Hi, we want to start selling a six-axis welding robot arm to the companies that build welding cells. They bolt it to their own pedestal, hang their own torch on it and run it from the control cabinet we already make. Plan on 500 a year. It has to carry 20 kg and reach 1.8 m from the first axis to the tool face. It must swing at least 140 degrees each way at the base, so one arm can serve two stations, at 90 degrees a second or better, with 200 on the wrist axes. Coming back to a point within 0.1 mm is good enough for seams.

The cabinet gives 220 V three-phase and 5.6 kW, and its cable ends in a size 24 heavy-duty plug. The pedestals take eight M16 bolts at 290 by 376 mm, both ways round, with 10 mm locating pins on a 332 mm square. Torches use eight M6 and one 6 mm pin on a 60 mm circle. Wire feeders want four M8 threads at 100 by 80 mm on top, near the elbow. Bring two 6 mm air lines out to just behind the wrist. Halls get to 40 °C and are full of grinding dust, so IP40 for the body and IP54 for the wrist. It mustn't forget where it is after a four-week shutdown. Most customers have a 300 kg hoist, so stay under 280 kg.

We'd like to build the arm, without cabinet, for about 9,000 euros. We're a machine shop with a small assembly bay: the lathe swings 300 mm, and two fitters do all the assembly, so nothing that needs hand fitting.

**Design reasoning**

**What the shoulder has to hold**

The worst case at rest is the arm stretched out level. I settle the lengths first: shoulder 430 mm up and 185 forward of J1, upper arm 730, then 168 up and 672 along to the wrist centre, and 180 to the tool face. Elbow to wrist centre is √(168² + 672²) = 693 mm, so the reach is 185 + 730 + 693 + 180 = 1,788 mm.

About J2 the load gives 20 × 9.81 × 1.603 = 315 N m. My mass estimates for the links are 28 kg at 0.35 m, 22 at 0.78, 13 at 1.15 and 6 at 1.50, which add about 500. J2 therefore holds some 815 N m at full stretch. A 2 kW motor of 9.55 N m on a 121:1 cycloidal reducer gives 9.55 × 121 × 0.8 = 924 N m, so I rate J2 at 920. J3 needs about 280 N m and gets 3.18 × 126 × 0.8 = 320 from 1 kW.

I consider moving the J3 drive down to the shoulder and working the elbow through a parallel link. Motor and reducer weigh 11.2 kg, and 11.2 × 9.81 × 0.73 = 80 N m, 9% of J2's rating. A link with its own bearings would eat part of that and limit how far the arm folds. The drive stays in the elbow.

That leaves roughly 100 N m at J2, which decides the materials. Iron is 2.7 times as heavy as aluminium, so upper arm, elbow housing, forearm and wrist body are A356 in the T6 temper. Base, turntable and turret don't hang on J2, and there cheap, stiff grey iron is right.

**Leads through a joint that turns 310 degrees**

J1 turns 155 degrees each way. A motor on its axis would be the simplest drive, but it would push the leads outside, where they need a loop round the whole turret. I take a hollow reducer instead and stand the motor beside the axis, on a 28:103 spur stage. The total is 36.75 × 103/28 = 135:1, and 110 degrees a second needs 2,480 rpm. Leads and hoses rise through a fixed steel sleeve of 50 mm bore, coated so they slide, to a sheet mast high in the turret.

The spur stage must come before the reducer. Each gear's teeth are thinned by 0.06 mm. That 0.12 mm of play at 77.25 mm radius, divided by 36.75, is 0.08 mm at the tool face. After the reducer it would be 2.8 mm.

From rest to full speed in 0.3 s, with about 135 kg m² stretched out, arm and load take 135 × 6.4 = 860 N m. The motor's own rotor comes on top, and the joint's peak is 2,450. A lug on the turret meets a polyurethane buffer 2.5 degrees beyond the range.

From the turret's left wall one conduit runs unbroken into the hollow upper arm, out below the elbow and into the elbow housing. J4 gets a second sleeve, of 24 mm bore, and the forearm's tube takes over from there.

**A short nose in front of the elbow**

The joint between elbow and forearm is 138 mm across. A hollow strain-wave unit of 115 mm fits. Its crossed rollers allow 258 N m of tilt, while the load alone puts 20 × 9.81 × 0.772 = 151 N m on them, and forearm and wrist bring it to about 230 at rest. Any hard start would pass the limit. So the unit stands back in the housing, and a 90 × 125 mm ball bearing in the nose carries the ring's hub 59 mm before the rollers. Aluminium grows away from a bearing in a hot hall, so its seat is 0.085 mm undersize.

The forearm's tube is 76 mm outside and 62 inside. At its rear end, where the flange begins to flare, the load gives 200 × 0.565 = 113 N m, and over 24,000 mm³ that is under 5 MPa. Even J3's whole peak of 960 N m makes 40, and A356-T6 bears some 60 in fatigue, so the tube is strong enough where the leads need room.

J5's motor could sit straight on its axis, but 119 mm of motor behind the reducer would stand at least 90 mm outside the fork, just where a torch has to get into corners. It lies across the fork's root instead and drives through a toothed belt on two 20-tooth pulleys at 162.5 mm centres. Slots in its plate tension the belt. J6's motor sits inside the wrist body, in line with its reducer. J4, J5 and J6 each have the same 400 W motor, which keeps the price and the spares list down.

With the load's centre 57 mm off the tool face, J5 holds 20 × 9.81 × 0.237 = 47 N m plus about 5 for the wrist. The joint is rated at 56 but its reducer at 52, so nothing is left over.

**Making 500 a year without hand fitting**

The upper arm milled from solid would start as a block of 938 × 239 × 182 mm, or 110 kg, for a piece that should weigh under 20. Steel dies for cored parts of this size are hard to pay back at 500 a year. Sand castings win on cost, with draft, even walls (8 mm in the upper arm, 7 in elbow and forearm) and cores that print through openings the arm needs anyway. The turntable is 342 mm across, beyond our lathe, so it is cast and milled all over its joints.

Gears are hobbed and case-hardened; ring, trunnion, sleeves and tool flange are turned. The sheet pieces are laser-cut, two of them with a single bend. Five covers are moulded in ABS with 3 mm walls. Motors, reducers, bearings, seals, belt and connector are catalogue items.

To spare the fitters, joints locate on pilots or dowels. The turret sits on one round pin and one diamond pin 306 mm apart, and the turntable's spigot only guides it down. Small blocks and slots take a 4 mm key to set J2 to J6 to zero; J1 takes a 6 mm pin.

Assembly goes from the floor up: reducer and turntable on the base, turret, J1 motor, upper arm, elbow, J4 unit and ring, forearm, wrist body with the J5 reducer. The harness is drawn in before the J5 motor closes the fork's root. The J6 drive, tool flange and covers come last. The trunnion draws out through the left cheek's bearing, so the wrist comes off without splitting the fork. A lithium cell on a board outside the connector plate keeps the encoders' turn counts; it is changed under its own cover with the cabinet on.

**Against the brief**

- Payload of 20 kg: not yet shown at rest at full stretch, to be tested in hard starts and missed there at 40 °C with the loosest J4 fits, with the load's centre at most 57 mm off the tool face. At rest J5 has nothing left over on my mass estimates, so the first arm's links and wrist must be weighed. Loads further out must be lighter. Those 57 mm take 20 × 9.81 × 0.057 = 11 N m at J2 and J3, leaving J3 only 29. The longer upper arm takes about 10 at J2, so a feeder on the elbow draws on the last 920 − 815 − 11 − 10 = 84. That carries under 11 kg, and the feeders' weight must be asked.
- Reach: missed by 12 mm. It is 1,788 mm, which only rounds to 1.8 m. The upper arm must grow by 13 mm to 743, which takes about 10 of J2's last 100 N m. Its bowed sections have to be redrawn from hub to hub for that.
- Base swing and speeds: met, at 155 degrees each way for 140 and 110 degrees a second for 90, with 240 or more on the wrist axes for 200.
- Return within 0.1 mm: to be tested, approaching from one side.
- Mass: met. The nominal figure is 230 kg, my estimates add up to 244 with 175 for base and turret, and the limit is 280. It is craned on two eye bolts and a sling round the forearm; on the eyes alone it would tip. A forgotten sling could crush someone, so every arm must ship with all three legs joined in one ring and cut to length for that ring to hang 2.5 m above the floor (a set not yet in the model), and a plate glued beside the right eye shows them in use.
- Supply: 220 V met. The motors' ratings add up to 6.2 kW, so 5.6 kW holds only if they never all work at rating together. To be tested on the hardest weld program, whose speeds must drop if it draws more.
- Pedestal, torch, feeder and air connections: met, with eight holes for M16 at 290 by 376 mm both ways round, 10 mm locating holes on a 332 mm square, eight M6 and a 6 mm hole on 60 mm, four M8 at 100 by 80, and two 6 mm unions on the fork.
- Plug: the socket is a size 24, but the inserts and pins of the cabinet's plug must be asked.
- IP40 and IP54: to be tested, like the heat of the enclosed motors at 40 °C.
- Four-week shutdown: met. Six encoders at 0.06 mA use 0.24 Ah, about a tenth of an AA lithium cell. Nights off drain it too, so it must be changed within 6,000 such hours.
- 9,000 euros: not costed. Sand castings, three like motors and stock reducers serve it, but quotes must be added up.
- 500 a year with two fitters: not shown. That is about an arm a day each, so the assembly must be timed.

Some weak spots stay open. In a 40 °C hall the loosest J4 bearing fits could let the rollers see 262 to 296 N m in hard starts, over their 258, so the first arm's nose temperature must be measured. The bearing needs a steel liner, shrunk into the nose hard enough to stay tight when warm and bored there; the 138 mm nose has only 6.5 mm of wall at its edge, so room for the liner has to be worked out. The corners of the upper arm's conduit openings are its most stressed places; I estimate 85% of what fatigue allows. That is too close for a casting that could drop the forearm on someone, so the wall round them must be thickened, by an amount still to be calculated. Flared bosses 18 mm deep back only the corners beside each cable bridge. The air hoses twist up to 300 degrees a metre and bear 330; they and the lead spiral across J5 have to be tried on the first arm. The conduit loops bend tighter than is usual and must be widened, unless the conduit's maker allows it.

**An arm that could still crack or work loose**

The model that follows has neither the thicker wall all round the conduit openings, nor the liner in the J4 seat, nor the 13 mm of reach. All three needs are missed, and all three hold up its release. The 13 mm belong in the same new casting pattern as the openings.

design.py (build123d, millimetres) builds the pieces and their assembly, and ends with product, the parts list, where each made piece names the folder of its shop programs. Its other words: bodies: what moves as one, the first standing still; joins: how the copies of a body hold; joints: a tree, each at 0 in the pose drawn; couples: gears, screws, belts and cables; order: each copy with the way it comes from, and how far; show: about six seconds of the product at work; stands: false if it is held, hung or bolted down; mounted: what a wall, door or bench holds; yearly: how many are made in a year; spec: the ratings, loads, sizes and flows of such a product; drives: what moves each axis; tools: tool points with their payload; unit: two parts of one bought reducer or screw; harnesses: wires and cables with their ends, holds and runs, cut to length; tolerances: datums, sizes and fits that matter, by piece. Part 1 of 5:

FILE: design.py
"""Six-axis industrial arm: 20 kg payload, 1.8 m reach.

Each link is drawn in its own frame with all axes at zero: the upper arm upright, the forearm
level and pointing to the front (-y), J2, J3 and J5 along x. The controller cabinet is left out.
"""

import math
from dataclasses import dataclass, replace
from functools import cache

from build123d import *


RIGHT, BACK, UP = Vector(1, 0, 0), Vector(0, 1, 0), Vector(0, 0, 1)
LEFT, FRONT, DOWN = -RIGHT, -BACK, -UP

# ---------------------------------------------------------------- axes
SHOULDER_Z, SHOULDER_Y = 430, -185
UPPER_ARM, ELBOW_OFFSET, FOREARM, WRIST = 730, 168, 672, 180
POSE = {"J1": 14, "J2": 8, "J3": 69, "J4": 4, "J5": -16, "J6": 0}
RANGE = {"J1": (-155, 155), "J2": (-140, 65), "J3": (-75, 110), "J4": (-180, 180), "J5": (-115, 115), "J6": (-360, 360)}

# ---------------------------------------------------------------- fits and threads
SLIP, RUN, PRESS = 0.04, 0.1, 0.06  # on the diameter: off a pilot, off a journal, onto a pressed sleeve
TIGHT, PUSH = 0.01, 0.02  # on the diameter: interference of a pressed bearing ring, play of a sliding one
DOWEL_PLAY, DOWEL_POSITION = 0.03, 0.04  # on the diameter: in a piece that is pushed over two dowels; the zone of the turret's dowel holes
FLOAT = 1  # end play beside a sliding bearing ring
LEAD_IN, CAST_EDGE = 0.5, 2.5
SEAM = 2  # between two links
DRAFT = math.tan(math.radians(1.2))
PITCH = {3: 0.5, 4: 0.7, 5: 0.8, 6: 1, 8: 1.25, 10: 1.5, 12: 1.75, 36: 1.5}
FINE = 1  # pitch of the grease plugs and air fittings
TAP_DRILL = {3: 2.5, 4: 3.3, 5: 4.2, 6: 5, 8: 6.8, 10: 8.5, 12: 10.2, 36: 34.5}
CLEARANCE = {3: 3.4, 4: 4.5, 5: 5.5, 6: 6.6, 8: 9, 10: 11, 12: 13.5}
HEAD = {3: 5.5, 4: 7, 5: 8.5, 6: 10, 8: 13, 10: 16, 12: 18}  # ISO 4762
HEX_KEY = {3: 2.5, 4: 3, 5: 4, 6: 5, 8: 6, 10: 8, 12: 10}
DRILL_POINT = 140


# ---------------------------------------------------------------- bought drives
@dataclass(frozen=True)
class Servo:
    """AC servo motor with brake and encoder. The flange face is z = 0, the shaft points to +z."""
    frame: float
    flange: float
    pilot: tuple  # diameter, height
    circle: float
    screw: tuple  # thread, length
    shaft: tuple  # diameter, length
    key: tuple  # DIN 6885: width, length
    stator: float
    brake: tuple  # diameter, length
    encoder: tuple
    side_sockets: bool = False

    @property
    def boss(self):
        return self.circle + 22


LARGE = Servo(130, 12, (110, 5), 145, (8, 25), (22, 55), (6, 32), 120, (116, 35), (76, 28), side_sockets=True)
MEDIUM = Servo(100, 10, (95, 3), 115, (8, 25), (19, 55), (6, 32), 110, (96, 32), (56, 24))
SMALL = Servo(60, 7, (50, 3), 70, (5, 16), (14, 30), (5, 16), 72, (59, 27), (32, 20))


@dataclass(frozen=True)
class Reducer:
    """Reducer with its output bearing. The output face is z = 0, the unit lies toward -z."""
    rim: float  # diameter of the case's flange
    pilots: tuple  # diameters before and behind the flange
    depths: tuple  # from the output face: front of the case, both faces of the flange, back of the case
    case_screws: tuple  # circle, count, thread
    output: float
    output_screws: tuple
    bore: float
    ratio: float
    input: float = 0  # hollow units: diameter of the input sleeve


RV100C = Reducer(250, (199, 199), (6, 22, 45, 73), (233, 14, 10), 176, (140, 9, 12), 62, 36.75, input=102)
RV100N = Reducer(189, (160, 160), (6, 34, 56, 74), (175, 16, 8), 136, (112, 12, 10), 37, 121)
RV42N = Reducer(159, (133, 133), (6, 28, 48, 64), (148, 16, 6), 114, (90, 9, 10), 37, 126)
WAVE25 = Reducer(115, (60, 110), (-6, 16, 36.5, 49.5), (102, 12, 4), 90, (77, 16, 4), 29, 80, input=38)  # its front pilot stands on the output, its hollow shaft ends last
WAVE25_PILOT = 8.5  # length of the rear pilot
WAVE20, J5_RATIO = Reducer(93, (72, 56), (2, 24, 31, 38), (82, 8, 5), 50, (32, 8, 6), 0, 80), 100
WAVE_SPIGOT, WAVE_CUP, WAVE_FLOOR = (18, 4), 48, 15
WAVE_HUB = (24, 17, 35)  # diameter, from and to behind the output face
INPUT_PROUD, INPUT_SUNK = 9, 20  # the input sleeve of a hollow unit, from the back of the case
INPUT_GEAR, INPUT_GEAR_Z = 35, (6, 60, 86, 100)  # sleeve; along the motor's shaft: sleeve, stem, teeth, end
INPUT_SET_Z, INPUT_SEAL_Z = 10.5, 13  # the set screw stays on the seal's dry side
WAVE_SET_Z = 20.5


@dataclass(frozen=True)
class Stage:
    """Spur stage that leaves the middle of a joint free for the cables."""
    module: float
    teeth: tuple  # pinion, centre gear
    width: float
    screws: tuple  # circle, count, thread, length
    pinion_hub: tuple  # diameter, from and to along the motor's shaft
    sleeve: tuple  # outside, bore
    seal: tuple

    @property
    def centres(self):
        return self.module * sum(self.teeth) / 2

    @property
    def gear_tip(self):
        return self.module * (self.teeth[1] / 2 + 1)


J1_STAGE = Stage(1.5, (28, 103), 16, (88, 6, 5, 20), (36, 18, 33.5), (58, 50), (58, 72, 8))
J4_STAGE = Stage(1, (44, 52), 10, (33.5, 6, 3, 16), (24, 9, 19), (27, 24), (27, 37, 7))
J1_BEARING, J1_SHOULDER = (70, 90, 10), 10  # 6814: bore, outside, width; its distance from the teeth
J1_GEAR_PILOT, GEAR_RECESS = 68, 3
J4_GEAR_HUB, J4_GEAR_WELL = (46, 11), (40, 7)  # diameter and length: before the teeth, and round the screws' heads
BACKLASH = 0.06
INPUT_SEAL, J5_SEAL, J6_SEAL, NOSE_SEAL = (INPUT_GEAR, 50, 8), (19, 27, 4), (14, 22, 4), (70, 80, 6)  # shaft, outside, width
TRUNNION_BEARING, SHAFT_BEARING, PILOT_BEARING = (60, 78, 10), (17, 26, 5), (7, 14, 5)  # 6812; 6803 and 687, which share the belt's pull
TRUNNION_SEAL = (TRUNNION_BEARING[0], 72, 8)
J4_BEARING, J4_BEARING_TIGHT = (90, 125, 18), 0.085  # 6918; the seat is H7 on this undersize, about R7, for warm aluminium
CORD = 2.5  # of all O-rings
GROOVE = (3.4, 1.9)  # width, depth
RING_BORE = {"Turret": 272, "J1 motor": 116, "J1 output": 106, "J2 output": 80, "J3 output": 60, "J4 output": 64, "J4 case": 72}

# ---------------------------------------------------------------- base
FOOT, FOOT_CLIP, FOOT_H = 216, 151, 30  # half sizes of the clipped square
PAD_FROM, PAD_H = 115, 4
ANCHOR, ANCHOR_D, LOCATOR, LOCATOR_D = (188, 145), 17.5, 166, 10
DRUM_R, DRUM_H, DRUM_WALL = 184, 192, 16
DECK = (68, 88)
J1_OUT = 90
BOX_X, BOX_Y, BOX_Z = 97, 246, 168  # connector box
BOX_ROOM = (78, 192, 16, 154)  # half width, front, floor, roof
PASSAGE_X = 62
BUFFER, BUFFER_STUD = (40, 40), (10, 16)  # diameter and length
BUFFER_R, BUFFER_ANGLE, BUFFER_OFF, BUFFER_Z = 223, 15, 32, 204  # each buffer is a tangent at that angle from the back, and starts so far before it
STOP_Y, STOP_TOP, STOP_WEB = (202, 245), 226, (50, 188)  # the post between the buffers; width and top of its web to the drum
ZERO_PIN, ZERO_PIN_R, ZERO_PIN_ANGLE, ZERO_RIB = 6, 191, 135, (22, 189)  # setting pin of J1; diameter and top of the rib that takes it
SUMP, DRAIN_D, DRAIN_R, DRAIN_Z, DRAIN_ANGLE = (102, 2), 8, 44, 78, 160  # under the J1 reducer, and the gallery from there to the outside
PLATE, PLATE_Z = (186, 156, 4), 85
SOCKET, SOCKET_CUT, SOCKET_HOLES, SOCKET_Z = (140, 43, 28), (112, 35), (130, 32), 44  # size 24 B
SOCKET_PEGS, SOCKET_LEVER = (8, 57), (12, 3)  # diameter, and width across the pegs; width and thickness of a lever's arms
LEVER_PIVOT, LEVER_HOOK, LEVER_GRIP = (30, -15), (44, -41), (78, -32)
SOCKET_INSERT, POWER_MODULE_X = (104, 32, 10), 16
SCREEN_MODULE, SCREEN_MODULE_X = (29, 30, 14), -32  # the metal shells of the two encoder modules
AIR_IN = (58, 92)  # x, z
BASE_EARTH, SCREEN_EARTH = (28, BOX_ROOM[1] - 1.5, 104), (-28, BOX_ROOM[1] - 1.5, 104)
BOARD, BOARD_HOLES, BOARD_Z, SPACER = (100, 38, 1.6), (91, 29), 136, (4.2, 10)
BOARD_PLUG_Y, PLUG_WINDOW = -13.5, (44, 14)  # the board's plug points inward, through the plate
BATTERY_COVER, BATTERY_SCREW_X = (140, 48, 32), 64
BATTERY_GATE = (0, -BATTERY_COVER[1] / 2, 1.8)  # on the wall that looks down, clear of the plate
BRIDGE, BRIDGE_HOLES, TIE_SLOTS = (84, 16, 3), 68, (18, 4, 9)  # slots: pitch, width, length
BEND_R = BRIDGE[2]  # of the cable brackets, which are cut from the bridges' sheet
CLIP_W, CLIP_T, J3_CLIP, J6_CLIP = 8, 1.2, (8, 11), (5.5, 9.5)  # P-clips: width, thickness; eye, and its distance from the screw
BASE_BRIDGE, FLOOR_COVER = (0, 118, 26), (368, 1)

# ---------------------------------------------------------------- turret
TABLE_D, TABLE_HUB, TABLE_UNDER, TABLE_ROOM, TABLE_SPIGOT = 342, 274, 168, 246, 260
TABLE_GUIDE = TABLE_SPIGOT - 2 * RUN  # the spigot only guides the turret, and two pins locate it
FLANGE_R, FLANGE_Z = 199, (194, 218)
LUG_W, LUG_R = 38, 231
TURRET_BOLT_R, TURRET_BOLT_ANGLE, TURRET_BOLT_Z = 159, 32, 214
BARREL2 = [(-113, 116.5), (0, 119), (60, 117), (115, 112)]  # x, radius
BARREL2_ROOM, BARREL2_MOUTH = 104, 94
HUMP_X, HUMP_FRONT, HUMP_R, HUMP_CORNER = (113, 106), -125, 196, 70
HUMP_ARC, HUMP_CROWN, HUMP_EDGE = (-177, -10, 534), 5, 24  # y and z of the top's centre, its radius
HOOD_SEAT, HOOD_GAP = [(-54, 468), (153, 268)], 1.5  # y, z; off the cast faces at both ends
HOOD_FOAM = 2
NECK, NECK_X = [(210, -140, -166), (262, -149, -169), (300, -171, -182), (332, -216, -218)], 109  # z, front, tip of its prow
NECK_BLEND = [(214, 12), (219, 4), (230, -1.5)]  # z, spread
SIDE_PAD, SIDE_PAD_X = [(-66, 205), (-66, 268), (-38, 284), (-18, 326), (65, 326), (65, 205)], 126
EYE_BOSS = (139, 47, 30, 322)  # x, y, diameter, top
LIFTING_PLATE, LIFTING_PLATE_AT = (72, 36, 1), (SIDE_PAD_X, -14, 243)  # on the right pad, before its eye
TURRET_WALL, TURRET_FLOOR = 10, 218
J1_MOTOR_Z, J2_MOTOR_X, J2_MOTOR_TURN = 222, -58, -62
TURRET_GLAND = (-125, -8, 288)
MAST_AT, MAST, MAST_FOOT = (0, -44, 274), (164, 178), 18  # between its screws; width, and height over the bend; depth of the foot
MAST_WINDOW = (52, 14, 154)  # half width, bottom, top
MAST_TIES = {"left mast": (-67, 132), "turret": (-67, 62), "right mast": (27, 167), "motors": (67, 116)}  # x, height
COVER_WALL = 3
COVER_ROUND, ROOF_ROUND, NARROW_ROUND = COVER_WALL / 2, 2.5, 1  # inside corners: between walls, under a flat roof, at screw seats and in acute corners
GATE_POCKET = (8, 0.8)  # width and depth of the room for a gate's stub, which stands 0.5 proud at most
CAP2 = [(0, 111), (57, 108), (97, 75)]  # height, radius
TAIL_FOOT = [(50, 20), (118, -20), (120, -150), (96, -186), (58, -186), (18, -122), (-40, -80)]
TAIL_TOP = [(30, 16), (78, 2), (84, -112), (78, -138), (56, -136), (20, -88), (-26, -60)]
TAIL_CORNER = 12
HOOD_GATE, CAP2_GATE = (-111, 13), (0, CAP2[0][1])  # where the melt enters, under the rim
CAP2_SCREW_R, CAP2_ANGLES, TAIL_SCREW = 102, (180, 70, -6), (79, -174)

# ---------------------------------------------------------------- upper arm
HUB2, HUB3, HUB_BLEND = 117, 91, 16
# z; x of the outer face's crown and edge, of the inner face's crown and edge; y of front and back
ARM_ROWS = [
    (-130, -242, -236, -135, -165, -118, 118),
    (-50, -244, -238, -135, -165, -118, 118),
    (30, -253, -246, -140, -172, -115, 115),
    (110, -275, -265, -155, -188, -96, 104),
    (190, -288, -272, -173, -205, -75, 95),
    (270, -295, -270, -185, -215, -63, 90),
    (350, -297, -265, -190, -218, -57, 86),
    (430, -294, -262, -188, -215, -56, 83),
    (510, -283, -256, -179, -204, -61, 82),
    (590, -265, -247, -164, -186, -73, 84),
    (670, -241, -229, -145, -168, -85, 88),
    (750, -217, -211, -135, -160, -92, 92),
    (830, -210, -205, -135, -160, -92, 92),
]
ARM_WALL, ARM_WEB = 8, 18
ARM_ROOM_FOOT = 60  # the hollow ends blunt at this height, on both sides of the lower hub
HUB_RECESS = (95, 72)  # radii
HUB_BOSS, HUB_POCKET = (32, 3), (38, 6)  # round the grease plug, outside and inside; the pocket sinks the fixture's screw
MOUTH_W, MOUTHS = 48, [(70, 157, -236), (560, 700, -222)]  # conduit mouths: z from, z to, floor
MOUTH_R = 12
ARM_BRIDGES = [(-277, 0, 143), (-264, 0, 574)]
BRIDGE_FLAT, BRIDGE_FLAT_H, BRIDGE_FLAT_R = (BRIDGE[0] + 4, 28), 10, 6.5  # a bridge's seat runs past the mouth's corners, to its end
BRIDGE_BOSS_D, BRIDGE_BOSS_H, BRIDGE_BOSS_FLARE = 30, 18, 0.6  # inside, behind each end of a bridge's seat and the mouth's corner
ARM_BOSS_D, ARM_BOSSES = 44, [(-297, 0, 184), (-284, 0, 533)]

# ---------------------------------------------------------------- elbow
BARREL3 = [(-125, 90), (0, 92.5), (50, 90.5), (98, 87.5)]
BARREL3_ROOM, BARREL3_MOUTH = 81, 73
ELBOW_X, ELBOW_CHAMFER = 77, 16
ELBOW_ENDS = [(-148, 97, 239), (88, 93, 254)]  # y, bottom, top
ELBOW_CONE = (100, 36)  # radius, length
GUSSET, GUSSET_X, GUSSET_CHAMFER, GUSSET_BLEND = [(-134, 108), (-85, -24), (84, 0), (84, 108)], 57, 19, 6
RIBS_Y, RIB_W, RIB_Z, RIB_HOLES = (-37, 43), 22, 258, 100
RATING_PLATE, RATING_Z = (90, 48, 1), 252
ELBOW_WALL = 7
GUSSET_ROOM_Y, HUB_ROOM_Y = -102, (-122, -76)  # front of the gusset's hollow; the hollow between the two J4 bearings
RIB_TAP, RIB_BOSS = (8, 12), (20, 23)  # thread and depth; width and depth of the boss that keeps it blind
J3_MOTOR_X, J4_OUT = -68, -101
J4_MOTOR_TURN, BRAKE_RELIEF = 30, (63, 15)  # the motor lies off the middle, so that its tail clears the gusset's rear wall
ELBOW_GLAND = (-76, 0, 188)
BRACKET_Z, BRACKET_LEG, BRACKET_SCREWS = 173, (19, 47, 92), [(28, -11), (28, -25)]  # the bend; the leg's edges, leftward, and its length
BRACKET_SHELF = [(19, 0), (54, 0), (54, 78, 4), (-15, 78, 4), (-15, 58, 4), (19, 58, 6)]
BRACKET_TIES = {"elbow": (39, 50), "J4": (0, 68), "gusset": (33, -82)}  # two on the shelf, one on the leg
J3_CLIP_R, J3_CLIP_ANGLE = 78.5, 62  # on the barrel's mouth, under the cap
CAP3, CAP3_DOME, CAP3_SCREW_R = [(0, 87), (37, 85.5), (52, 70)], 5, 80
LID, LID_SCREWS = [(0, 0), (17, 1), (31, 13)], (63, 66)  # height, inset
CAP3_GATE, LID_GATE = (0, CAP3[0][1]), (-ELBOW_X, 0)
J4_PLATE = [(-46, 44), (-46, -48), (-33, -80), (33, -80), (46, -48), (46, 44)]
J4_PLATE_Y, J4_PLATE_T, J4_PLATE_SCREWS = -50, 36, (36, 25)
J4_PLATE_BOSS, J4_SPIGOT, J4_GEAR_ROOM = 114, (66, 12), 58
RING_D, RING_T, RING_Y, RING_SPIGOT = 138, 21, -170, (90, 4)
RING_WEB = 25  # from the reducer to the front of the web that holds the sleeve

# ---------------------------------------------------------------- forearm, from the wrist centre
BELT_TEETH, BELT_PITCH, BELT_W, BELT_BACK, PULLEY_TEETH = 85, 5, 8, 1.7, 20  # HTD 425-5M
BELT_CENTRES = (BELT_TEETH - PULLEY_TEETH) * BELT_PITCH / 2
PULLEY_D, PULLEY_W, PULLEY_RIM = 30.7, 10, (35, 1.5)
PULLEY_GROOVE, PULLEY_FLANK, PULLEY_TIP = (3.2, 2.2), 6, 0.48  # HTD 5M: width and depth, flank angle, tip radius
FORK_R, FORK_X, GAP_X = (59, 52), (-88, 101), 43.5
FORK_EDGES = [(-88, 2.5), (-84, 0), (88, 0), (96, 1), (101, 3)]  # x, inset
FORK_ROOT = (76, 120)  # y at the ridge and at the faces
FORK_WALL, FORK_RIM = 7, 11
TUBE_R, TUBE_FLANGE, TUBE_BLEND = 38, 68, (44, 239, 252)  # blend: radius and y inside the collar, y on the tube
FLARE = [(38, 385), (39.5, 415), (44, 437), (54, 462), (68, 489)]  # radius, y
COLLAR = [(178, 83, 47), (194, 75, 48), (210, 62, 48), (226, 50, 47.5), (242, 47, 46)]  # y, half width, half height
FLANGE_CIRCLE, FLANGE_T = 122, 14
SCALLOP, SCALLOP_L, SCALLOP_SLOPE = 20, 48, 13
AIR_PAD, AIR_OUT = (56, 176, 237, 54), (15, 198)  # width, y from, y to, top; x, y
CHEEK_T, CHEEK_INSET = 2, 3
GASKET = (0.5, 0.4)  # as cut, as squeezed
CHEEK_SCREWS = [(-19, 48), (76, 46), (171, 42.5)]
TIE_BAR, TIE_BAR_D = (Vector(-19, 225), Vector(-40, 211)), 10  # staple cast in the fork
J5_LUG = (34, 64, 84, 6)  # x of its tip, y from, y to, half height
J5_MOTOR_X, J5_PLATE_T, J5_PLATE_Y, J5_SLOTS = 68, 5, 98, [(108, 26), (121, 26)]
BELT_X, TRUNNION_SEAL_X, BEARING_X, BEARING_BOSS_X = 90.5, -47, -57, -68
CAP5 = (5, 66, 15)  # bearing cap: flange, hub diameter, height
TRUNNION = (44, 65, 4, 38, 52)  # spigot, head, its thickness, bore, screw circle
TRUNNION_MOUTH, J6_CLIP_ANGLE, J6_CLIP_LEAN = 42, 90, 20
CHEEK_CLIP, CHEEK_CLIP_TURN, CHEEK_CLIP_BOSS = (-65, 64, -28), -140, 11
FORK_EARTH = (-58, 92, 28)

# ---------------------------------------------------------------- wrist
WRIST_X, WRIST_R, WRIST_WEB = 42, 58, 5.5
WRIST_NECK = (-90, -98)
NOSE_Y, NOSE_D = (-125, -176), (108, 88)
NOSE_DOWEL_AT = (0, 50)  # clocks the nose with its zero slot
MOTOR_POCKET = (66, 11, 46)  # square, corner, depth behind the axis
WRIST_BELLY = [(0, -96), (46, -96, 8), (51, 2, 20), (38, 34), (0, 34)]  # radius, y
J6_PLATE_T = 16
CLAMP_DISC = (43, 2)  # diameter, thickness
TOOL_D, TOOL_RIM, TOOL_T, TOOL_RECESS, TOOL_CIRCLE = 76, 3.5, 16, (44, 11), 60  # 5 mm of the recess are free for a tool's spigot
ZERO_BLOCK, ZERO_SCREW_V = (16, 26, 6), 8
ZERO_KEY, ZERO_NOTCH = 4, 2.5  # width of the setting key, depth of its notch in a block
ZERO_DOWEL, ZERO_DOWELS = (3, 10), [(-4.5, 0), (1.5, 0)]
ZERO_PADS = {"turret": [(44, 48)], "upper arm": [(26, 46), (19, 28)], "elbow": [(44, 62), (36, 28)]}  # length, width
GLAND = (52, 40.5, 30, 26, 12)  # outside, socket, bore, height, thread length
FITTING, FITTING_D, LOCK_NUT = (14, 15, 20), 12, (18, 6)  # across flats, height, length of the shank with its own collet


# ================================================================ features
def level(z):
    return Plane.XY.offset(z)


def side(x):
    """Sketch plane with y to the right and z up."""
    return Plane.YZ.offset(x)


def across(y):
    """Sketch plane with x to the right and z up; it looks to the front."""
    return Plane.XZ.offset(-y)


def seat(at, out, turn=0):
    """A mounting plane through a point, with z along out."""
    x = UP.cross(out) * math.copysign(1, out.X) if abs(out.X) > 1e-6 else RIGHT
    return Plane(at, x.rotate(Axis((0, 0, 0), out), turn), out)


def polar(r, angle):
    return r * math.cos(math.radians(angle)), r * math.sin(math.radians(angle))


def spots(plane, points):
    return tuple(plane.from_local_coords((*p, 0)) for p in points)


def bolt_circle(plane, circle, count, start=None):
    start = 180 / count if start is None else start
    return spots(plane, [polar(circle / 2, start + k * 360 / count) for k in range(count)])


def corners(u, v):
    return [(u, v), (-u, v), (-u, -v), (u, -v)]


def outline(points, radius=0):
    """A closed polygon; a third number on a point is the radius of that corner."""
    with BuildSketch() as sketch:
        with BuildLine():
            Polyline([p[:2] for p in points], close=True)
        make_face()
        for p in points:
            if r := p[2] if len(p) > 2 else radius:
                fillet(sketch.vertices().sort_by_distance(p[:2])[0], r)
    return sketch.face()


def prism(face, plane, length, taper=0):
    with BuildPart() as part:
        placed = plane * face
        way = plane.z_dir * math.copysign(1, length)
        extrude(placed if placed.normal_at().dot(way) > 0 else -placed, abs(length), taper=taper)
    return part.solid()


def turned(profile, plane=Plane.XY):
    """A profile of (radius, height) revolved about the plane's z."""
    with BuildPart() as part:
        revolve(Plane(plane.origin, plane.x_dir, -plane.y_dir) * outline(profile), Axis(plane.origin, plane.z_dir))
    return part.solid()


def lofted(faces, ruled=True):
    with BuildPart() as part:
        loft(faces, ruled=ruled)
    return part.solid()


def boss(at, out, d, length, draft=0.0):
    """A round boss whose top face is at the point and looks along out."""
    return turned([(0, 0), (d / 2, 0), (d / 2 + draft * length, -length), (0, -length)], seat(at, out))


def oblong(a, b, width):
    with BuildSketch() as sketch:
        SlotCenterPoint((Vector(a) + Vector(b)) / 2, b, width)
    return sketch.face()


def rectangle(u0, u1, v0, v1, radius=0):
    return outline([(u0, v0), (u1, v0), (u1, v1), (u0, v1)], radius)


@dataclass(frozen=True)
class Holes:
    """Like holes whose mouths look along out. kind: drill, ream, tap, or flat for a counterbore."""
    kind: str
    d: float
    depth: float
    points: tuple
    out: Vector
    through: bool = False
    fine: bool = False

    @property
    def pitch(self):
        return FINE if self.fine else PITCH.get(self.d, 0)

    @property
    def drill(self):
        return {"tap": self.d - FINE if self.fine else TAP_DRILL.get(self.d), "ream": round(self.d, 1) - (0.2 if self.d >= 4 else 0.1)}.get(self.kind, self.d)

    @property
    def drill_depth(self):
        spare = {"tap": math.ceil(2.5 * self.pitch), "ream": 1}.get(self.kind, 0)
        return self.depth if self.through else self.depth + spare

    def solids(self):
        profile = [(0, 0), (self.d / 2, 0), (self.d / 2, -self.depth)]
        if self.drill_depth > self.depth:
            profile += [(self.drill / 2, -self.depth), (self.drill / 2, -self.drill_depth)]
        point = 0 if self.through or self.kind == "flat" else self.drill / 2 / math.tan(math.radians(DRILL_POINT / 2))
        hole = turned([*profile, (0, -self.drill_depth - point)])
        return [seat(p, self.out) * hole for p in self.points]


@dataclass(frozen=True)
class Bore:
    """A stepped bore, widest first. A step is (diameter, depth), and a seat has a lead-in as its third number."""
    at: tuple
    out: Vector
    steps: tuple

    def solids(self):
        profile, top = [(0, 0)], 0
        for d, depth, *lead in self.steps:
            profile += [(d / 2 + lead[0], -top), (d / 2, -top - lead[0])] if any(lead) else [(d / 2, -top)]
            profile.append((d / 2, -depth))
            top = depth
        return [turned([*profile, (0, -top)], seat(self.at, self.out))]


@dataclass(frozen=True)
class Groove:
    """Face groove for an O-ring of that bore."""
    at: tuple
    out: Vector
    bore: float

    def solids(self):
        r, (width, depth) = (self.bore + CORD) / 2, GROOVE
        return [turned([(r - width / 2, 0), (r + width / 2, 0), (r + width / 2, -depth), (r - width / 2, -depth)], seat(self.at, self.out))]


@dataclass(frozen=True)
class Flat:
    """A milled rectangular seat with round corners."""
    at: tuple
    out: Vector
    size: tuple
    height: float
    radius: float = 4.5

    def solids(self):
        u, v = self.size[0] / 2, self.size[1] / 2
        return [prism(rectangle(-u, u, -v, v, self.radius), seat(self.at, self.out), self.height)]


@dataclass(frozen=True)
class ZeroSlot:
    """A slot for the setting key: it runs along from a point of an edge, and is sunk against out."""
    at: Vector
    out: Vector
    along: Vector
    length: float
    depth: float

    def solids(self):
        slot = oblong((-ZERO_KEY, 0), (self.length - ZERO_KEY / 2, 0), ZERO_KEY)
        return [prism(slot, Plane(self.at, self.along, self.out), -self.depth)]


@dataclass(frozen=True)
class Screws:
    """Like screws: points lie under the heads, and grip is the way from there to the tapped face."""
    d: float
    length: float
    grip: float
    points: tuple
    out: Vector
    standard: str = "ISO4762"

    def down(self, depth):
        return tuple(Vector(p) - self.out * depth for p in self.points)

    def shifted(self, by):
        return replace(self, points=tuple(Vector(p) + by for p in self.points))

    def clear(self):
        return Holes("drill", CLEARANCE[self.d], self.grip, self.down(0), self.out, through=True)

    def sunk(self, depth, d=None):
        return Holes("flat", d or HEAD[self.d] + 1, depth, self.down(-depth), self.out)

    def tapped(self, through=0):
        fine = self.standard == "DIN906"
        depth = through or self.length - self.grip + math.ceil(2 * (FINE if fine else PITCH[self.d]))
        return Holes("tap", self.d, depth, self.down(self.grip), self.out, bool(through), fine)


def cutters(*cuts):
    return [solid for cut in cuts for solid in cut.solids()]


# ================================================================ where the drives sit, each in its link's frame
J2_AT, J3_AT, J5_AT = Vector(0, SHOULDER_Y, SHOULDER_Z), Vector(0, 0, UPPER_ARM), Vector(0, -FOREARM, ELBOW_OFFSET)
J4_AT = Vector(0, 0, ELBOW_OFFSET)
SEAM2, MOUTH2, SEAM3, MOUTH3 = BARREL2[0][0], BARREL2[-1][0], BARREL3[0][0], BARREL3[-1][0]
J2_OUT, J3_OUT = SEAM2 - RV100N.depths[2], SEAM3 - RV42N.depths[2]
TABLE_Z = J1_OUT + RV100C.depths[2]
J1_GEAR_Z = J1_OUT + RV100C.depths[3] + INPUT_PROUD
J1_BEARING_Z = J1_GEAR_Z + J1_STAGE.width + J1_SHOULDER
J1_SEAL_Z = J1_BEARING_Z + J1_BEARING[2] + FLOAT + J1_STAGE.seal[2]
J4_GEAR_Y = J4_OUT + WAVE25.depths[3] - GEAR_RECESS
J4_GEAR_L = J4_GEAR_HUB[1] + J4_STAGE.width
ELBOW_FRONT, ELBOW_BACK = ELBOW_ENDS[0][0], ELBOW_ENDS[1][0]
TUBE_END = FOREARM + RING_Y
J6_PLATE_Y = TOOL_T - WRIST + WAVE20.depths[2] + J6_PLATE_T
HOOD_OUT = Vector(0, HOOD_SEAT[0][1] - HOOD_SEAT[1][1], HOOD_SEAT[1][0] - HOOD_SEAT[0][0]).normalized()

J1_UNIT = seat((0, 0, J1_OUT), DOWN)
J2_UNIT = seat(J2_AT + RIGHT * J2_OUT, LEFT)
J3_UNIT = seat(RIGHT * J3_OUT, LEFT)
J4_UNIT = seat(J4_AT + BACK * J4_OUT, FRONT)
J5_UNIT = seat(RIGHT * WRIST_X, LEFT)
J6_UNIT = seat(BACK * (TOOL_T - WRIST), FRONT)
J1_MOTOR = seat((0, J1_STAGE.centres, J1_MOTOR_Z), DOWN, 90)
J2_MOTOR = seat(J2_AT + RIGHT * J2_MOTOR_X, LEFT, -J2_MOTOR_TURN)
J3_MOTOR = seat(RIGHT * J3_MOTOR_X, LEFT)
J4_PLATE_SEAT = seat(J4_AT + BACK * J4_PLATE_Y, FRONT, J4_MOTOR_TURN)
J4_PLATE_MOTOR = Plane((0, -J4_STAGE.centres, -J4_PLATE_T))
J4_MOTOR = seat(J4_PLATE_SEAT.from_local_coords(J4_PLATE_MOTOR.origin), FRONT, J4_MOTOR_TURN)
J5_MOTOR = seat((J5_MOTOR_X, BELT_CENTRES, 0), RIGHT, 90)
J6_MOTOR = seat(BACK * J6_PLATE_Y, FRONT, 90)
J1_GEAR = seat((0, 0, J1_GEAR_Z), UP, -90)  # a gap of each centre gear faces a tooth of its pinion
J4_GEAR = seat(J4_AT + BACK * J4_GEAR_Y, BACK, 180 / J4_STAGE.teeth[1] - J4_MOTOR_TURN)
TOOL_SEAT = seat(FRONT * WRIST, FRONT)
NOSE_SEAT = seat(BACK * NOSE_Y[0], FRONT)
PLATE_SEAT = seat((0, BOX_Y + PLATE[2], PLATE_Z), FRONT)
HOOD_PLANE = seat((0, *HOOD_SEAT[0]), HOOD_OUT)
CAP2_SEAT = seat(J2_AT + RIGHT * MOUTH2, RIGHT)
CAP3_SEAT = seat(RIGHT * MOUTH3, RIGHT)
LID_SEAT = seat((0, ELBOW_BACK, sum(ELBOW_ENDS[1][1:]) / 2), BACK)
BUFFER_WAY = Vector(*polar(1, -BUFFER_ANGLE))
BUFFER_AT = Vector(*polar(BUFFER_R, 90 - BUFFER_ANGLE)) - BUFFER_WAY * BUFFER_OFF
BUFFER_SEATS = [seat((s * BUFFER_AT.X, BUFFER_AT.Y, BUFFER_Z), Vector(s * BUFFER_WAY.X, BUFFER_WAY.Y, DRAFT).normalized()) for s in (1, -1)]
BATTERY_SEAT = seat((0, BOX_Y + PLATE[2], BOARD_Z), BACK, 180)
ZERO_PIN_AT = polar(ZERO_PIN_R, ZERO_PIN_ANGLE)
BRIDGE_SEATS = {
    "base": [seat(BASE_BRIDGE, DOWN)],
    "upper arm": [seat(at, LEFT) for at in ARM_BRIDGES],
}
MAST_POSTS, MAST_SEAT = seat(MAST_AT, UP), seat(BACK * MAST_FOOT / 2 + MAST_AT, UP)
BRACKET_SEAT = seat((0, J4_MOTOR.origin.Y, BRACKET_Z), BACK, 180)
TRUNNION_L = -BEARING_X - WRIST_X + TRUNNION_BEARING[2] + FLOAT + TRUNNION[2]
TRUNNION_SEAT = seat(LEFT * WRIST_X, LEFT)
J3_CLIP_SEAT = seat((MOUTH3, *polar(J3_CLIP_R, J3_CLIP_ANGLE)), RIGHT, J3_CLIP_ANGLE + 180)  # x of a clip's plane points to its eye
J6_CLIP_SEAT = seat((-WRIST_X - TRUNNION_L, *polar(TRUNNION[4] / 2, J6_CLIP_ANGLE)), LEFT, 180 + J6_CLIP_LEAN - J6_CLIP_ANGLE)
CHEEK_CLIP_SEAT = seat(CHEEK_CLIP, LEFT, CHEEK_CLIP_TURN)
ZERO_OFF = ZERO_BLOCK[0] / 2
ZERO_SEATS = {  # x of each plane points to the seam
    "turret": [seat(J2_AT + (SEAM2 + ZERO_OFF, -HUB2 - 5, 0), FRONT, 180)],
    "upper arm": [seat((SEAM2 - SEAM - ZERO_OFF, -HUB2 - 5, 0), FRONT), seat(J3_AT + (SEAM3 - SEAM - ZERO_OFF, -HUB3 - 5, 0), FRONT)],
    "elbow": [seat((SEAM3 + ZERO_OFF, -HUB3 - 5, 0), FRONT, 180), seat((0, ELBOW_FRONT + ZERO_OFF, ELBOW_ENDS[0][2] + 5), UP, -90)],
}


# ================================================================ screwed joints
def case_screws(unit, mount, length, over=0, under=0):
    circle, count, d = unit.case_screws
    grip = over + unit.depths[2] - unit.depths[1] + under
    return Screws(d, length, grip, bolt_circle(mount.offset(over - unit.depths[1]), circle, count), mount.z_dir)


def output_screws(unit, mount, length, grip):
    circle, count, d = unit.output_screws
    return Screws(d, length, grip, bolt_circle(mount.offset(grip), circle, count), mount.z_dir)


def motor_screws(motor, mount, length=None):
    d, usual = motor.screw
    return Screws(d, length or usual, motor.flange, bolt_circle(mount.offset(-motor.flange), motor.circle, 4), -mount.z_dir)


def gear_screws(stage, mount=Plane.XY):
    circle, count, d, length = stage.screws
    head, face = (stage.width - d - 0.5, 0) if stage is J1_STAGE else (J4_GEAR_L - J4_GEAR_WELL[1], GEAR_RECESS)
    return Screws(d, length, head - face, bolt_circle(mount.offset(head), circle, count), mount.z_dir)


def cover_screws(plane, points, d, length, grip=COVER_WALL, standard="ISO4762"):
    return Screws(d, length, grip, spots(plane.offset(grip), points), plane.z_dir, standard)


def bridge_screws(plane):
    return cover_screws(plane, [(-BRIDGE_HOLES / 2, 0), (BRIDGE_HOLES / 2, 0)], 5, 12, BRIDGE[2])


def clip_screw(plane):
    return cover_screws(plane, [(0, 0)], 3, 8, 2 * CLIP_T, "ISO7380")


def zero_screws(plane):
    return cover_screws(plane, [(0, ZERO_SCREW_V), (0, -ZERO_SCREW_V)], 4, 12, ZERO_BLOCK[2])


def zero_holes(link):
    """Threads and dowel holes under a link's zero blocks."""
    d, length = ZERO_DOWEL
    return [cut for plane in ZERO_SEATS[link] for cut in (zero_screws(plane).tapped(), Holes("ream", d, length / 2, spots(plane, ZERO_DOWELS), plane.z_dir))]


def plugs(out, d, *points):
    return Screws(d, 8, 0, tuple(map(Vector, points)), out, "DIN906")


CHEEK_POINTS = [(y, s * z) for y, z in CHEEK_SCREWS for s in (1, -1)]
CAP2_POINTS = [*(polar(CAP2_SCREW_R, a) for a in CAP2_ANGLES), TAIL_SCREW]
CAP3_POINTS = [polar(CAP3_SCREW_R, a) for a in range(0, 360, 90)]
BATTERY_POINTS = [(BATTERY_SCREW_X, 0), (-BATTERY_SCREW_X, 0)]
HOOD_POINTS = [(s * x, v) for x, v in ((101, 60), (95, 254)) for s in (1, -1)]
PLATE_POINTS = [(s * (PLATE[0] / 2 - 7), k * (PLATE[1] / 2 - 9)) for s in (1, -1) for k in (-1, 0, 1)]
WASHER, CAP_WASHER = (13, 24, 2.5), (6.4, 12, 1.6)  # ISO 7089 M12 and M6
SPRING_WASHER, HUB_WASHER = (12.2, 21.1, 2.5), (10.5, 25, 4)  # DIN 127 M12 and DIN 7349 M10
EARTH_WASHER = (4.3, 8, 1.5)  # DIN 6798 M4
FLOOR_POINTS = [polar(FLOOR_COVER[0] / 2 - 7, angle) for angle in range(0, 360, 60)]
TURRET_POINTS = [polar(TURRET_BOLT_R, a + k * TURRET_BOLT_ANGLE) for a in (0, 180) for k in (-1, 0, 1)]
TURRET_DOWELS, DOWEL = [polar(TURRET_BOLT_R, a) for a in (-TURRET_BOLT_ANGLE / 2, 180 + TURRET_BOLT_ANGLE / 2)], (10, 30)
DIAMOND_LAND, DIAMOND_WAIST, DIAMOND_NECK = 2, 9, 1  # the second dowel's head is relieved toward the first
DIAMOND_TIGHT, DIAMOND_COLLAR, DIAMOND_SEAT = 0.02, (13, 1.8), (14, 2)  # its p6 shank; its shoulder, in a counterbore under the turret
RING_DOWEL_AT, RING_DOWEL = Vector(0, RING_Y, ELBOW_OFFSET + FLANGE_CIRCLE / 2 - 5), (6, 16)

J1_CASE = case_screws(RV100C, J1_UNIT, 40)
J2_CASE = case_screws(RV100N, J2_UNIT, 35)
J3_CASE = case_screws(RV42N, J3_UNIT, 35)
J4_CASE = case_screws(WAVE25, J4_UNIT, 30)
J5_CASE = Screws(5, 25, WAVE20.depths[2] - WAVE20.depths[1] + CAP5[0],
                 bolt_circle(J5_UNIT.offset(-WAVE20.depths[2] - CAP5[0]), *WAVE20.case_screws[:2]), RIGHT)
J6_CASE = case_screws(WAVE20, J6_UNIT, 35, under=J6_PLATE_T)
J1_OUTPUT = output_screws(RV100C, J1_UNIT, 35, J1_OUT - DECK[0] - 2)
J2_OUTPUT = output_screws(RV100N, J2_UNIT, 40, ARM_WEB + HUB_WASHER[2]).shifted(-J2_AT)
J3_OUTPUT = output_screws(RV42N, J3_UNIT, 40, ARM_WEB + HUB_WASHER[2]).shifted(J3_AT)
J4_OUTPUT = output_screws(WAVE25, J4_UNIT, 40, 33).shifted(-J5_AT)
J5_OUTPUT = replace(output_screws(WAVE20, J5_UNIT, 16, WRIST_WEB + CLAMP_DISC[1]), standard="DIN7984")  # low heads clear the J6 brake
J6_OUTPUT = output_screws(WAVE20, J6_UNIT, 16, TOOL_T - TOOL_RECESS[1])
TURRET_HEAD_Z = TURRET_BOLT_Z + WASHER[2] + SPRING_WASHER[2]
TURRET_SCREWS = Screws(12, 45, TURRET_HEAD_Z - FLANGE_Z[0], spots(level(TURRET_HEAD_Z), TURRET_POINTS), UP)
FOREARM_SCREWS = Screws(8, 25, FLANGE_T, bolt_circle(across(TUBE_END - FLANGE_T), FLANGE_CIRCLE, 6, 0), FRONT)
J4_PLATE_FIXING = cover_screws(seat(J4_PLATE_SEAT.origin, BACK, -J4_MOTOR_TURN), corners(*J4_PLATE_SCREWS), 5, 40, J4_PLATE_T - 8)
J5_PLATE_FIXING = cover_screws(side(J5_MOTOR_X), [(y, s * z) for y, z in J5_SLOTS for s in (1, -1)], 5, 16, J5_PLATE_T)
TRUNNION_GRIP = TRUNNION_L - TRUNNION[2]
TRUNNION_SCREWS = Screws(3, 35, TRUNNION_GRIP, bolt_circle(TRUNNION_SEAT.offset(TRUNNION_GRIP), TRUNNION[4], 6, 0), LEFT)
BRACKET_FIXING = cover_screws(BRACKET_SEAT, BRACKET_SCREWS, 5, 12, BRIDGE[2])
RIGHT_CHEEK = cover_screws(side(FORK_X[1]), CHEEK_POINTS, 5, 10, CHEEK_T + GASKET[1])
LEFT_CHEEK = cover_screws(seat(RIGHT * FORK_X[0], LEFT), CHEEK_POINTS, 5, 10, CHEEK_T + GASKET[1])
FLOOR_SCREWS = cover_screws(seat(UP * PAD_H, DOWN), FLOOR_POINTS, 4, 8, FLOOR_COVER[1], "ISO7380")
EARTHS = {"base": ("base", BASE_EARTH, BACK), "screen": ("base", SCREEN_EARTH, BACK), "fork": ("forearm", FORK_EARTH, LEFT)}
EARTH_SCREWS = {name: cover_screws(seat(at, out), [(0, 0)], 4, 10, EARTH_WASHER[2]) for name, (_, at, out) in EARTHS.items()}
HOOD_SCREWS = cover_screws(HOOD_PLANE, HOOD_POINTS, 5, 12)
CAP2_SCREWS = cover_screws(CAP2_SEAT, CAP2_POINTS, 6, 16, COVER_WALL + CAP_WASHER[2])
CAP3_SCREWS = cover_screws(CAP3_SEAT, CAP3_POINTS, 6, 16, COVER_WALL + CAP_WASHER[2])
LID_FIXING = cover_screws(LID_SEAT, corners(*LID_SCREWS), 5, 12)
BATTERY_SCREWS = cover_screws(BATTERY_SEAT, BATTERY_POINTS, 4, 8)
PLATE_SCREWS = Screws(5, 12, PLATE[2], spots(PLATE_SEAT, PLATE_POINTS), BACK)
# The arm is craned with its axes at zero, on three legs from a hook 2.5 m over the floor: two to eye bolts, fitted only for lifting,
# and one to a round sling on the forearm's tube, which takes 0.7 kN. The centre of mass lies 160 mm before the eyes, between the three.
EYE_BOLTS = Screws(10, 17, 0, spots(level(EYE_BOSS[3]), [EYE_BOSS[:2], (-EYE_BOSS[0], EYE_BOSS[1])]), UP)
# Grease goes in on one side of each cycloidal unit and out on the other; that of J1 goes in under the hood and leaves by the base.
DRAIN_MOUTH = DRUM_R - DRAFT * (DRAIN_Z - FOOT_H)
J1_DRAIN = plugs(Vector(*polar(1, DRAIN_ANGLE)), 10, (*polar(DRAIN_MOUTH, DRAIN_ANGLE), DRAIN_Z))
J1_PLUGS = plugs(UP, 10, (76, -10, J1_MOTOR_Z), (-76, 58, J1_MOTOR_Z))
J2_PLUG = plugs(UP, 10, J2_AT + (SEAM2 + 26, 0, HUB2 - 2))
J3_PLUG = plugs(UP, 8, (SEAM3 + 23, 0, HUB3 - 2))
J4_PLUGS = plugs(BACK, 8, *spots(J4_PLATE_SEAT.offset(-J4_PLATE_T), [polar(26, -22), polar(26, 90)]))  # of the spur stage; strain wave units are greased for life
HUB_SEATS = RIGHT * (J2_OUT - ARM_WEB), J3_AT + RIGHT * (J3_OUT - ARM_WEB)
HUB_PLUGS = plugs(LEFT, 10, *(at + LEFT * HUB_BOSS[1] for at in HUB_SEATS))


def grease_way(screw, depth):
    """Spot face, thread and drilled passage of a grease plug."""
    return [screw.sunk(4, screw.d + 4), screw.tapped(), Holes("drill", screw.tapped().drill, depth, screw.points, screw.out)]


def earth_seat(name):
    """Bright spot face and thread of an earth screw."""
    screw = EARTH_SCREWS[name]
    return [Holes("flat", 11, screw.grip, screw.points, screw.out), screw.tapped()]


def gate_relief(plane, gate):
    """A shallow pocket for the stub of a moulded cover's gate."""
    return Holes("flat", *GATE_POCKET, spots(plane, [gate]), plane.z_dir)


def motor_seat(motor, mount, depth):
    """Pilot, shaft seal and bore for a motor that drives a reducer coaxially."""
    steps = ((motor.pilot[0], motor.pilot[1] + 1, LEAD_IN), (INPUT_SEAL[1], INPUT_SEAL_Z + INPUT_SEAL[2], LEAD_IN), (INPUT_SEAL[1] - 8, depth))
    return [Bore(mount.origin, -mount.z_dir, steps), motor_screws(motor, mount).tapped()]

def hub_seat(unit, at, ring):
    """The bore in a hub of the upper arm that covers a reducer and centres on its output."""
    face = unit.depths[2] - SEAM
    heads = face - unit.depths[1] + unit.case_screws[2] + 2
    steps = ((unit.rim + 5, heads), (unit.pilots[0] + 5, face - 4), (unit.output, face, LEAD_IN))
    return [Bore(at, RIGHT, steps), Groove(at + LEFT * face, RIGHT, ring)]


# ================================================================ base
def foot_corner(turn, height=PAD_H):
    """One of the four pads that the base stands on."""
    pad = [(PAD_FROM, FOOT), (PAD_FROM, FOOT_CLIP), (FOOT_CLIP, PAD_FROM), (FOOT, PAD_FROM), (FOOT, FOOT_CLIP), (FOOT_CLIP, FOOT)]
    return prism(outline(pad), level(PAD_H).rotated((0, 0, turn)), -height, 2)


def stop_post():
    """The abutment of the J1 buffers, on the connector box"""
    face = BUFFER_SEATS[0]
    (x0, y0, z0), (nx, ny, nz) = face.origin, face.z_dir
    plans = []
    for z in (BOX_Z, STOP_TOP):
        lean = DRAFT * (z - BOX_Z)
        flank = [(x0 - (ny * (y - y0) + nz * (z - z0)) / nx, y) for y in (STOP_Y[0] + lean, STOP_Y[1] - lean)]
        plans.append(level(z) * outline(flank + [(-x, y) for x, y in flank[::-1]]))
    width, top = STOP_WEB
    with BuildPart() as part:
        loft(plans, ruled=True)
        add(prism(rectangle(-width / 2, width / 2, DRUM_R - 12, BUFFER_R), level(BOX_Z), top - BOX_Z, 2))
    return part.solid()


@cache
def base_skin():
    octagon = [p for a, b in corners(1, 1) for p in [(a * FOOT, b * FOOT_CLIP), (a * FOOT_CLIP, b * FOOT)][::a * b]]
    with BuildPart() as part:
        add(prism(outline(octagon), level(PAD_H), FOOT_H - PAD_H, 2))
        fillet(part.edges().group_by(Axis.Z)[-1], CAST_EDGE)
        add(turned([(0, FOOT_H), (DRUM_R, FOOT_H), (DRUM_R - DRAFT * (DRUM_H - FOOT_H), DRUM_H), (0, DRUM_H)]))
        fillet(part.edges().filter_by(GeomType.CIRCLE).sort_by(Axis.Z)[0], 7)
        add([foot_corner(turn) for turn in range(0, 360, 90)])
        box = [(-BOX_X, PAD_H), (BOX_X, PAD_H), (BOX_X - 3, BOX_Z, 6), (3 - BOX_X, BOX_Z, 6)]
        add(prism(outline(box), across(BOX_Y), BOX_Y / 2))
        add(stop_post())
        add(prism(oblong(polar(DRUM_R - 8, ZERO_PIN_ANGLE), ZERO_PIN_AT, ZERO_RIB[0]), level(ZERO_RIB[1]), FOOT_H - ZERO_RIB[1], -1.2))
    return part.solid()


def base_well():
    """The room for the J1 reducer, with the boss that it stands on."""
    r, seat_r = DRUM_R - DRUM_WALL, RV100C.output / 2 + 10
    return turned([(0, J1_OUT + 4), (seat_r, J1_OUT + 4), (seat_r + 3, DECK[1], 3), (r - 4, DECK[1], 8), (r, DRUM_H + 10), (0, DRUM_H + 10)])


@cache
def base_room():
    """Cable room under the deck, and its passage to the connector box."""
    half, front, floor, roof = BOX_ROOM
    with BuildPart() as part:
        add(turned([(0, 0), (DRUM_R - DRUM_WALL, 0), (DRUM_R - DRUM_WALL - 3, DECK[0], 8), (0, DECK[0])]))
        add(prism(rectangle(-half, half, floor, roof, 8), across(BOX_Y + 10), BOX_Y + 10 - front))
        add(prism(rectangle(-PASSAGE_X, PASSAGE_X, floor, DECK[0] - 1, 8), across(front), front / 3))
        add([boss(p, DOWN, 20, DECK[0], 2 * DRAFT) for p in bridge_screws(BRIDGE_SEATS["base"][0]).tapped().points], mode=Mode.SUBTRACT)
    return part.solid()


J1_COLLAR = (J1_STAGE.sleeve[0] + 8, 12)
J1_SLEEVE_Z = J1_OUT - SUMP[1] - J1_COLLAR[1]
FOOT_CUTS = [
    Holes("drill", ANCHOR_D, FOOT_H, spots(level(0), corners(*ANCHOR) + corners(*ANCHOR[::-1])), DOWN, through=True),  # for M16 anchors
    Holes("ream", LOCATOR_D, FOOT_H, spots(level(0), corners(LOCATOR, LOCATOR)), DOWN, through=True),
]
BASE_CUTS = [
    Bore((0, 0, DRUM_H), UP, ((TABLE_D + 4, DRUM_H - TABLE_UNDER + 3),)),
    Bore((0, 0, J1_OUT + 4), UP, ((RV100C.output, 4, LEAD_IN), (SUMP[0], 4 + SUMP[1]), (J1_COLLAR[0], J1_OUT + 4 - J1_SLEEVE_Z, LEAD_IN),
                                  (J1_STAGE.sleeve[1] + 6, J1_OUT + 5 - DECK[0]))),
    Groove((0, 0, J1_OUT), UP, RING_BORE["J1 output"]), FLOOR_SCREWS.tapped(), *earth_seat("base"), *earth_seat("screen"),
    J1_OUTPUT.sunk(3, 22), bridge_screws(BRIDGE_SEATS["base"][0]).tapped(), PLATE_SCREWS.tapped(),
    Holes("ream", ZERO_PIN, 2 * ZERO_PIN, spots(level(ZERO_RIB[1]), [ZERO_PIN_AT]), UP),
    Holes("drill", DRAIN_D + 2, J1_OUT - SUMP[1] - DRAIN_Z + DRAIN_D / 2 + 1, spots(level(J1_OUT - SUMP[1]), [polar(DRAIN_R, DRAIN_ANGLE)]), UP),
]
DRAIN_STEP = (DRAIN_MOUTH - DRAIN_R) / 2
BASE_SIDE_CUTS = [
    Holes("drill", J1_DRAIN.tapped().drill, DRAIN_STEP, J1_DRAIN.points, J1_DRAIN.out), J1_DRAIN.tapped(),
    Holes("drill", DRAIN_D, DRAIN_STEP - DRAIN_D / 4, J1_DRAIN.down(DRAIN_STEP), J1_DRAIN.out, through=True),
    *(Screws(*BUFFER_STUD, 0, (plane.origin,), plane.z_dir).tapped() for plane in BUFFER_SEATS),
]


def make_base():
    with BuildPart() as part:
        add(base_skin())
        add([base_well(), base_room()], mode=Mode.SUBTRACT)
        add(cutters(*BASE_CUTS, *BASE_SIDE_CUTS, *FOOT_CUTS, J1_OUTPUT.clear()), mode=Mode.SUBTRACT)
    return part.part


TABLE_TOP = FLANGE_Z[0] + 3.5
TURNTABLE_CUTS = [
    Bore((0, 0, TABLE_Z), DOWN, ((RV100C.pilots[1], TABLE_UNDER - TABLE_Z, 1),)),
    Groove((0, 0, FLANGE_Z[0]), UP, RING_BORE["Turret"]),
    J1_CASE.tapped(), TURRET_SCREWS.tapped(through=FLANGE_Z[0] - TABLE_UNDER),
    Holes("ream", DOWEL[0], DOWEL[1] / 2, spots(level(FLANGE_Z[0]), TURRET_DOWELS), UP),
    Holes("flat", *DIAMOND_SEAT, spots(level(FLANGE_Z[0]), TURRET_DOWELS[1:]), UP),
]
TABLE_PROFILE = [
    (RV100C.pilots[1] / 2 - 3, TABLE_Z), (TABLE_HUB / 2 - 1, TABLE_Z), (TABLE_HUB / 2, TABLE_UNDER, 5), (TABLE_D / 2, TABLE_UNDER),
    (TABLE_D / 2 - 0.6, FLANGE_Z[0]), (TABLE_GUIDE / 2, FLANGE_Z[0]), (TABLE_GUIDE / 2, TABLE_TOP - LEAD_IN),
    (TABLE_GUIDE / 2 - LEAD_IN, TABLE_TOP), (TABLE_ROOM / 2 + 1, TABLE_TOP), (TABLE_ROOM / 2, TABLE_UNDER - 3, 3),
    (RV100C.pilots[1] / 2 - 2, TABLE_UNDER - 3),
]


def make_turntable():
    """Joins the case of the J1 reducer to the turret, and holds the spur stage's grease"""
    with BuildPart() as part:
        add(turned(TABLE_PROFILE))
        add(cutters(*TURNTABLE_CUTS), mode=Mode.SUBTRACT)
    return part.part


# ================================================================ turret
@cache
def hump(wall=0):
    """The motor house behind the shoulder: its lower part is cast with the turret, its upper part is the hood."""
    wide, narrow, r = HUMP_X[0] - wall, HUMP_X[1] - wall, HUMP_R - wall
    y, z, top = HUMP_ARC
    rear, reach = math.sqrt(r * r - narrow * narrow), HUMP_X[0] + 5
    with BuildPart() as part:
        with BuildSketch(level(FLANGE_Z[0] + 10)) as plan:
            with BuildLine():
                Polyline((-narrow, rear), (-wide, HUMP_FRONT), (wide, HUMP_FRONT), (narrow, rear))
                ThreePointArc((narrow, rear), (0, r), (-narrow, rear))
            make_face()
            fillet(plan.vertices().group_by(Axis.Y)[-1], HUMP_CORNER - wall)
        extrude(amount=top)
        with BuildSketch(Plane((0, y, z), RIGHT, FRONT)):
            with BuildLine():
                edge = top - wall - HUMP_CROWN
                Polyline((-reach, edge), (-reach, 0), (reach, 0), (reach, edge))
                ThreePointArc((reach, edge), (0, top - wall), (-reach, edge))
            make_face()
        revolve(axis=Axis((0, y, z), LEFT), revolution_arc=90, mode=Mode.INTERSECT)
        fillet([e for e in part.faces().sort_by(Axis.Z)[-1].edges() if e.center().Y > HUMP_FRONT + 1], HUMP_EDGE - wall)
    return part.solid()


def hood_space(gap=0):
    """All that lies beyond the hood's seat; gap keeps it off the two ends of the seat."""
    (y0, z0), (y1, z1) = HOOD_SEAT
    fall = (z0 - z1) / (y1 - y0)
    points = [(y0 + gap, z0 - gap * fall), (y1 - gap / fall, z1 + gap), (500, z1 + gap), (500, 800), (y0 + gap, 800)]
    return prism(outline(points), side(-200), 400)


def barrel(rows, at):
    """A joint's barrel: a cone from the seam to the parting line, and a crowned run from there to the cap."""
    with BuildPart() as part:
        with BuildSketch(Plane(at, RIGHT, UP)):
            with BuildLine():
                Polyline(rows[1], rows[0], (rows[0][0], 0), (rows[-1][0], 0), rows[-1])
                ThreePointArc(*rows[1:])
            make_face()
        revolve(axis=Axis(at, RIGHT))
    return part.solid()


def barrel_room(at, floor, mouth_x, r, mouth_r):
    profile = [(0, floor), (r, floor, 6), (r, mouth_x - 40), (mouth_r, mouth_x - 26), (mouth_r, mouth_x + 10), (0, mouth_x + 10)]
    return turned(profile, seat(at, RIGHT))


def zero_face(length, width):
    """The top of the cast pad under a zero block; it starts at the seam."""
    return outline([(ZERO_OFF, -width / 2), (ZERO_OFF, width / 2), (ZERO_OFF - length, width / 2 + 1, 3), (ZERO_OFF - length, -width / 2 - 1, 3)])


def zero_pads(link):
    return [prism(zero_face(*size), plane, -18) for plane, size in zip(ZERO_SEATS[link], ZERO_PADS[link])]


def side_pad():
    """The pad on the turret's right flank, with its boss for a lifting eye."""
    x, y, d, top = EYE_BOSS
    with BuildPart() as part:
        with BuildSketch(side(HUMP_X[1] - 6)):
            with BuildLine():
                Polyline(*SIDE_PAD[3:], *SIDE_PAD[:2])
                ThreePointArc(*SIDE_PAD[1:4])
            make_face()
        extrude(amount=SIDE_PAD_X - HUMP_X[1] + 6, taper=3)
        fillet(part.edges().group_by(Axis.X)[-1], CAST_EDGE)
        nose = [(x - 34, y - d / 2 - 1), (x + d / 2, y - d / 2, d / 2 - 0.5), (x + d / 2, y + d / 2, d / 2 - 0.5), (x - 34, y + d / 2 + 1)]
        add(prism(outline(nose), level(SIDE_PAD[0][1]), top).split(Plane((x, y, top + 1), z_dir=(DRAFT, 0, 1)), Keep.BOTTOM))
    return part.solid()


def neck_section(z, front, tip, spread=0):
    x, y = NECK_X + spread, front - spread
    return level(z) * outline([(-x, -60), (-x, y + 5, 26 + spread), (0, tip - spread, 80), (x, y + 5, 26 + spread), (x, -60)])


@cache
def turret_skin():
    """The turret with its hump still whole."""
    under, top = FLANGE_Z
    with BuildPart() as half:
        with BuildSketch(level(under)):
            Circle(FLANGE_R)
            add(outline([(0, 0), (0, -LUG_R), (LUG_W / 2, 0.5 - LUG_R, 3), (LUG_W / 2, 0)]))
        extrude(amount=top - under + 1)
        add(prism(outline([(0, under), (LUG_R, under), (LUG_R, top - DRAFT * LUG_R), (0, top)]), across(LUG_R + 5), 2 * LUG_R + 10), mode=Mode.INTERSECT)
        fillet([e for e in half.faces().sort_by(Axis.Z)[-1].edges() if e.center().X > 1], CAST_EDGE)
    with BuildPart() as house:
        add(hump())
        add(prism(rectangle(HUMP_FRONT - 1, -90, under, SHOULDER_Z), side(-200), 400), mode=Mode.SUBTRACT)
    with BuildPart() as part:
        add([half.part, half.part.mirror(Plane.YZ)])
        add(house.part)
        add(lofted([neck_section(*row) for row in NECK], ruled=False))
        add(lofted([neck_section(z, *NECK[0][1:], spread) for z, spread in NECK_BLEND], ruled=False))
        add(prism(rectangle(NECK[1][1], -60, NECK[-1][0] - 5, SHOULDER_Z), side(1 - NECK_X), 2 * NECK_X - 2))
        add(barrel(BARREL2, J2_AT))
        add(prism(outline(TAIL_FOOT, TAIL_CORNER), CAP2_SEAT, -50, -1.2))
        add([side_pad(), side_pad().mirror(Plane.YZ)])
        add(boss(TURRET_GLAND, LEFT, GLAND[0] + 8, 22, 2 * DRAFT))
        add(zero_pads("turret"))
    return part.solid()
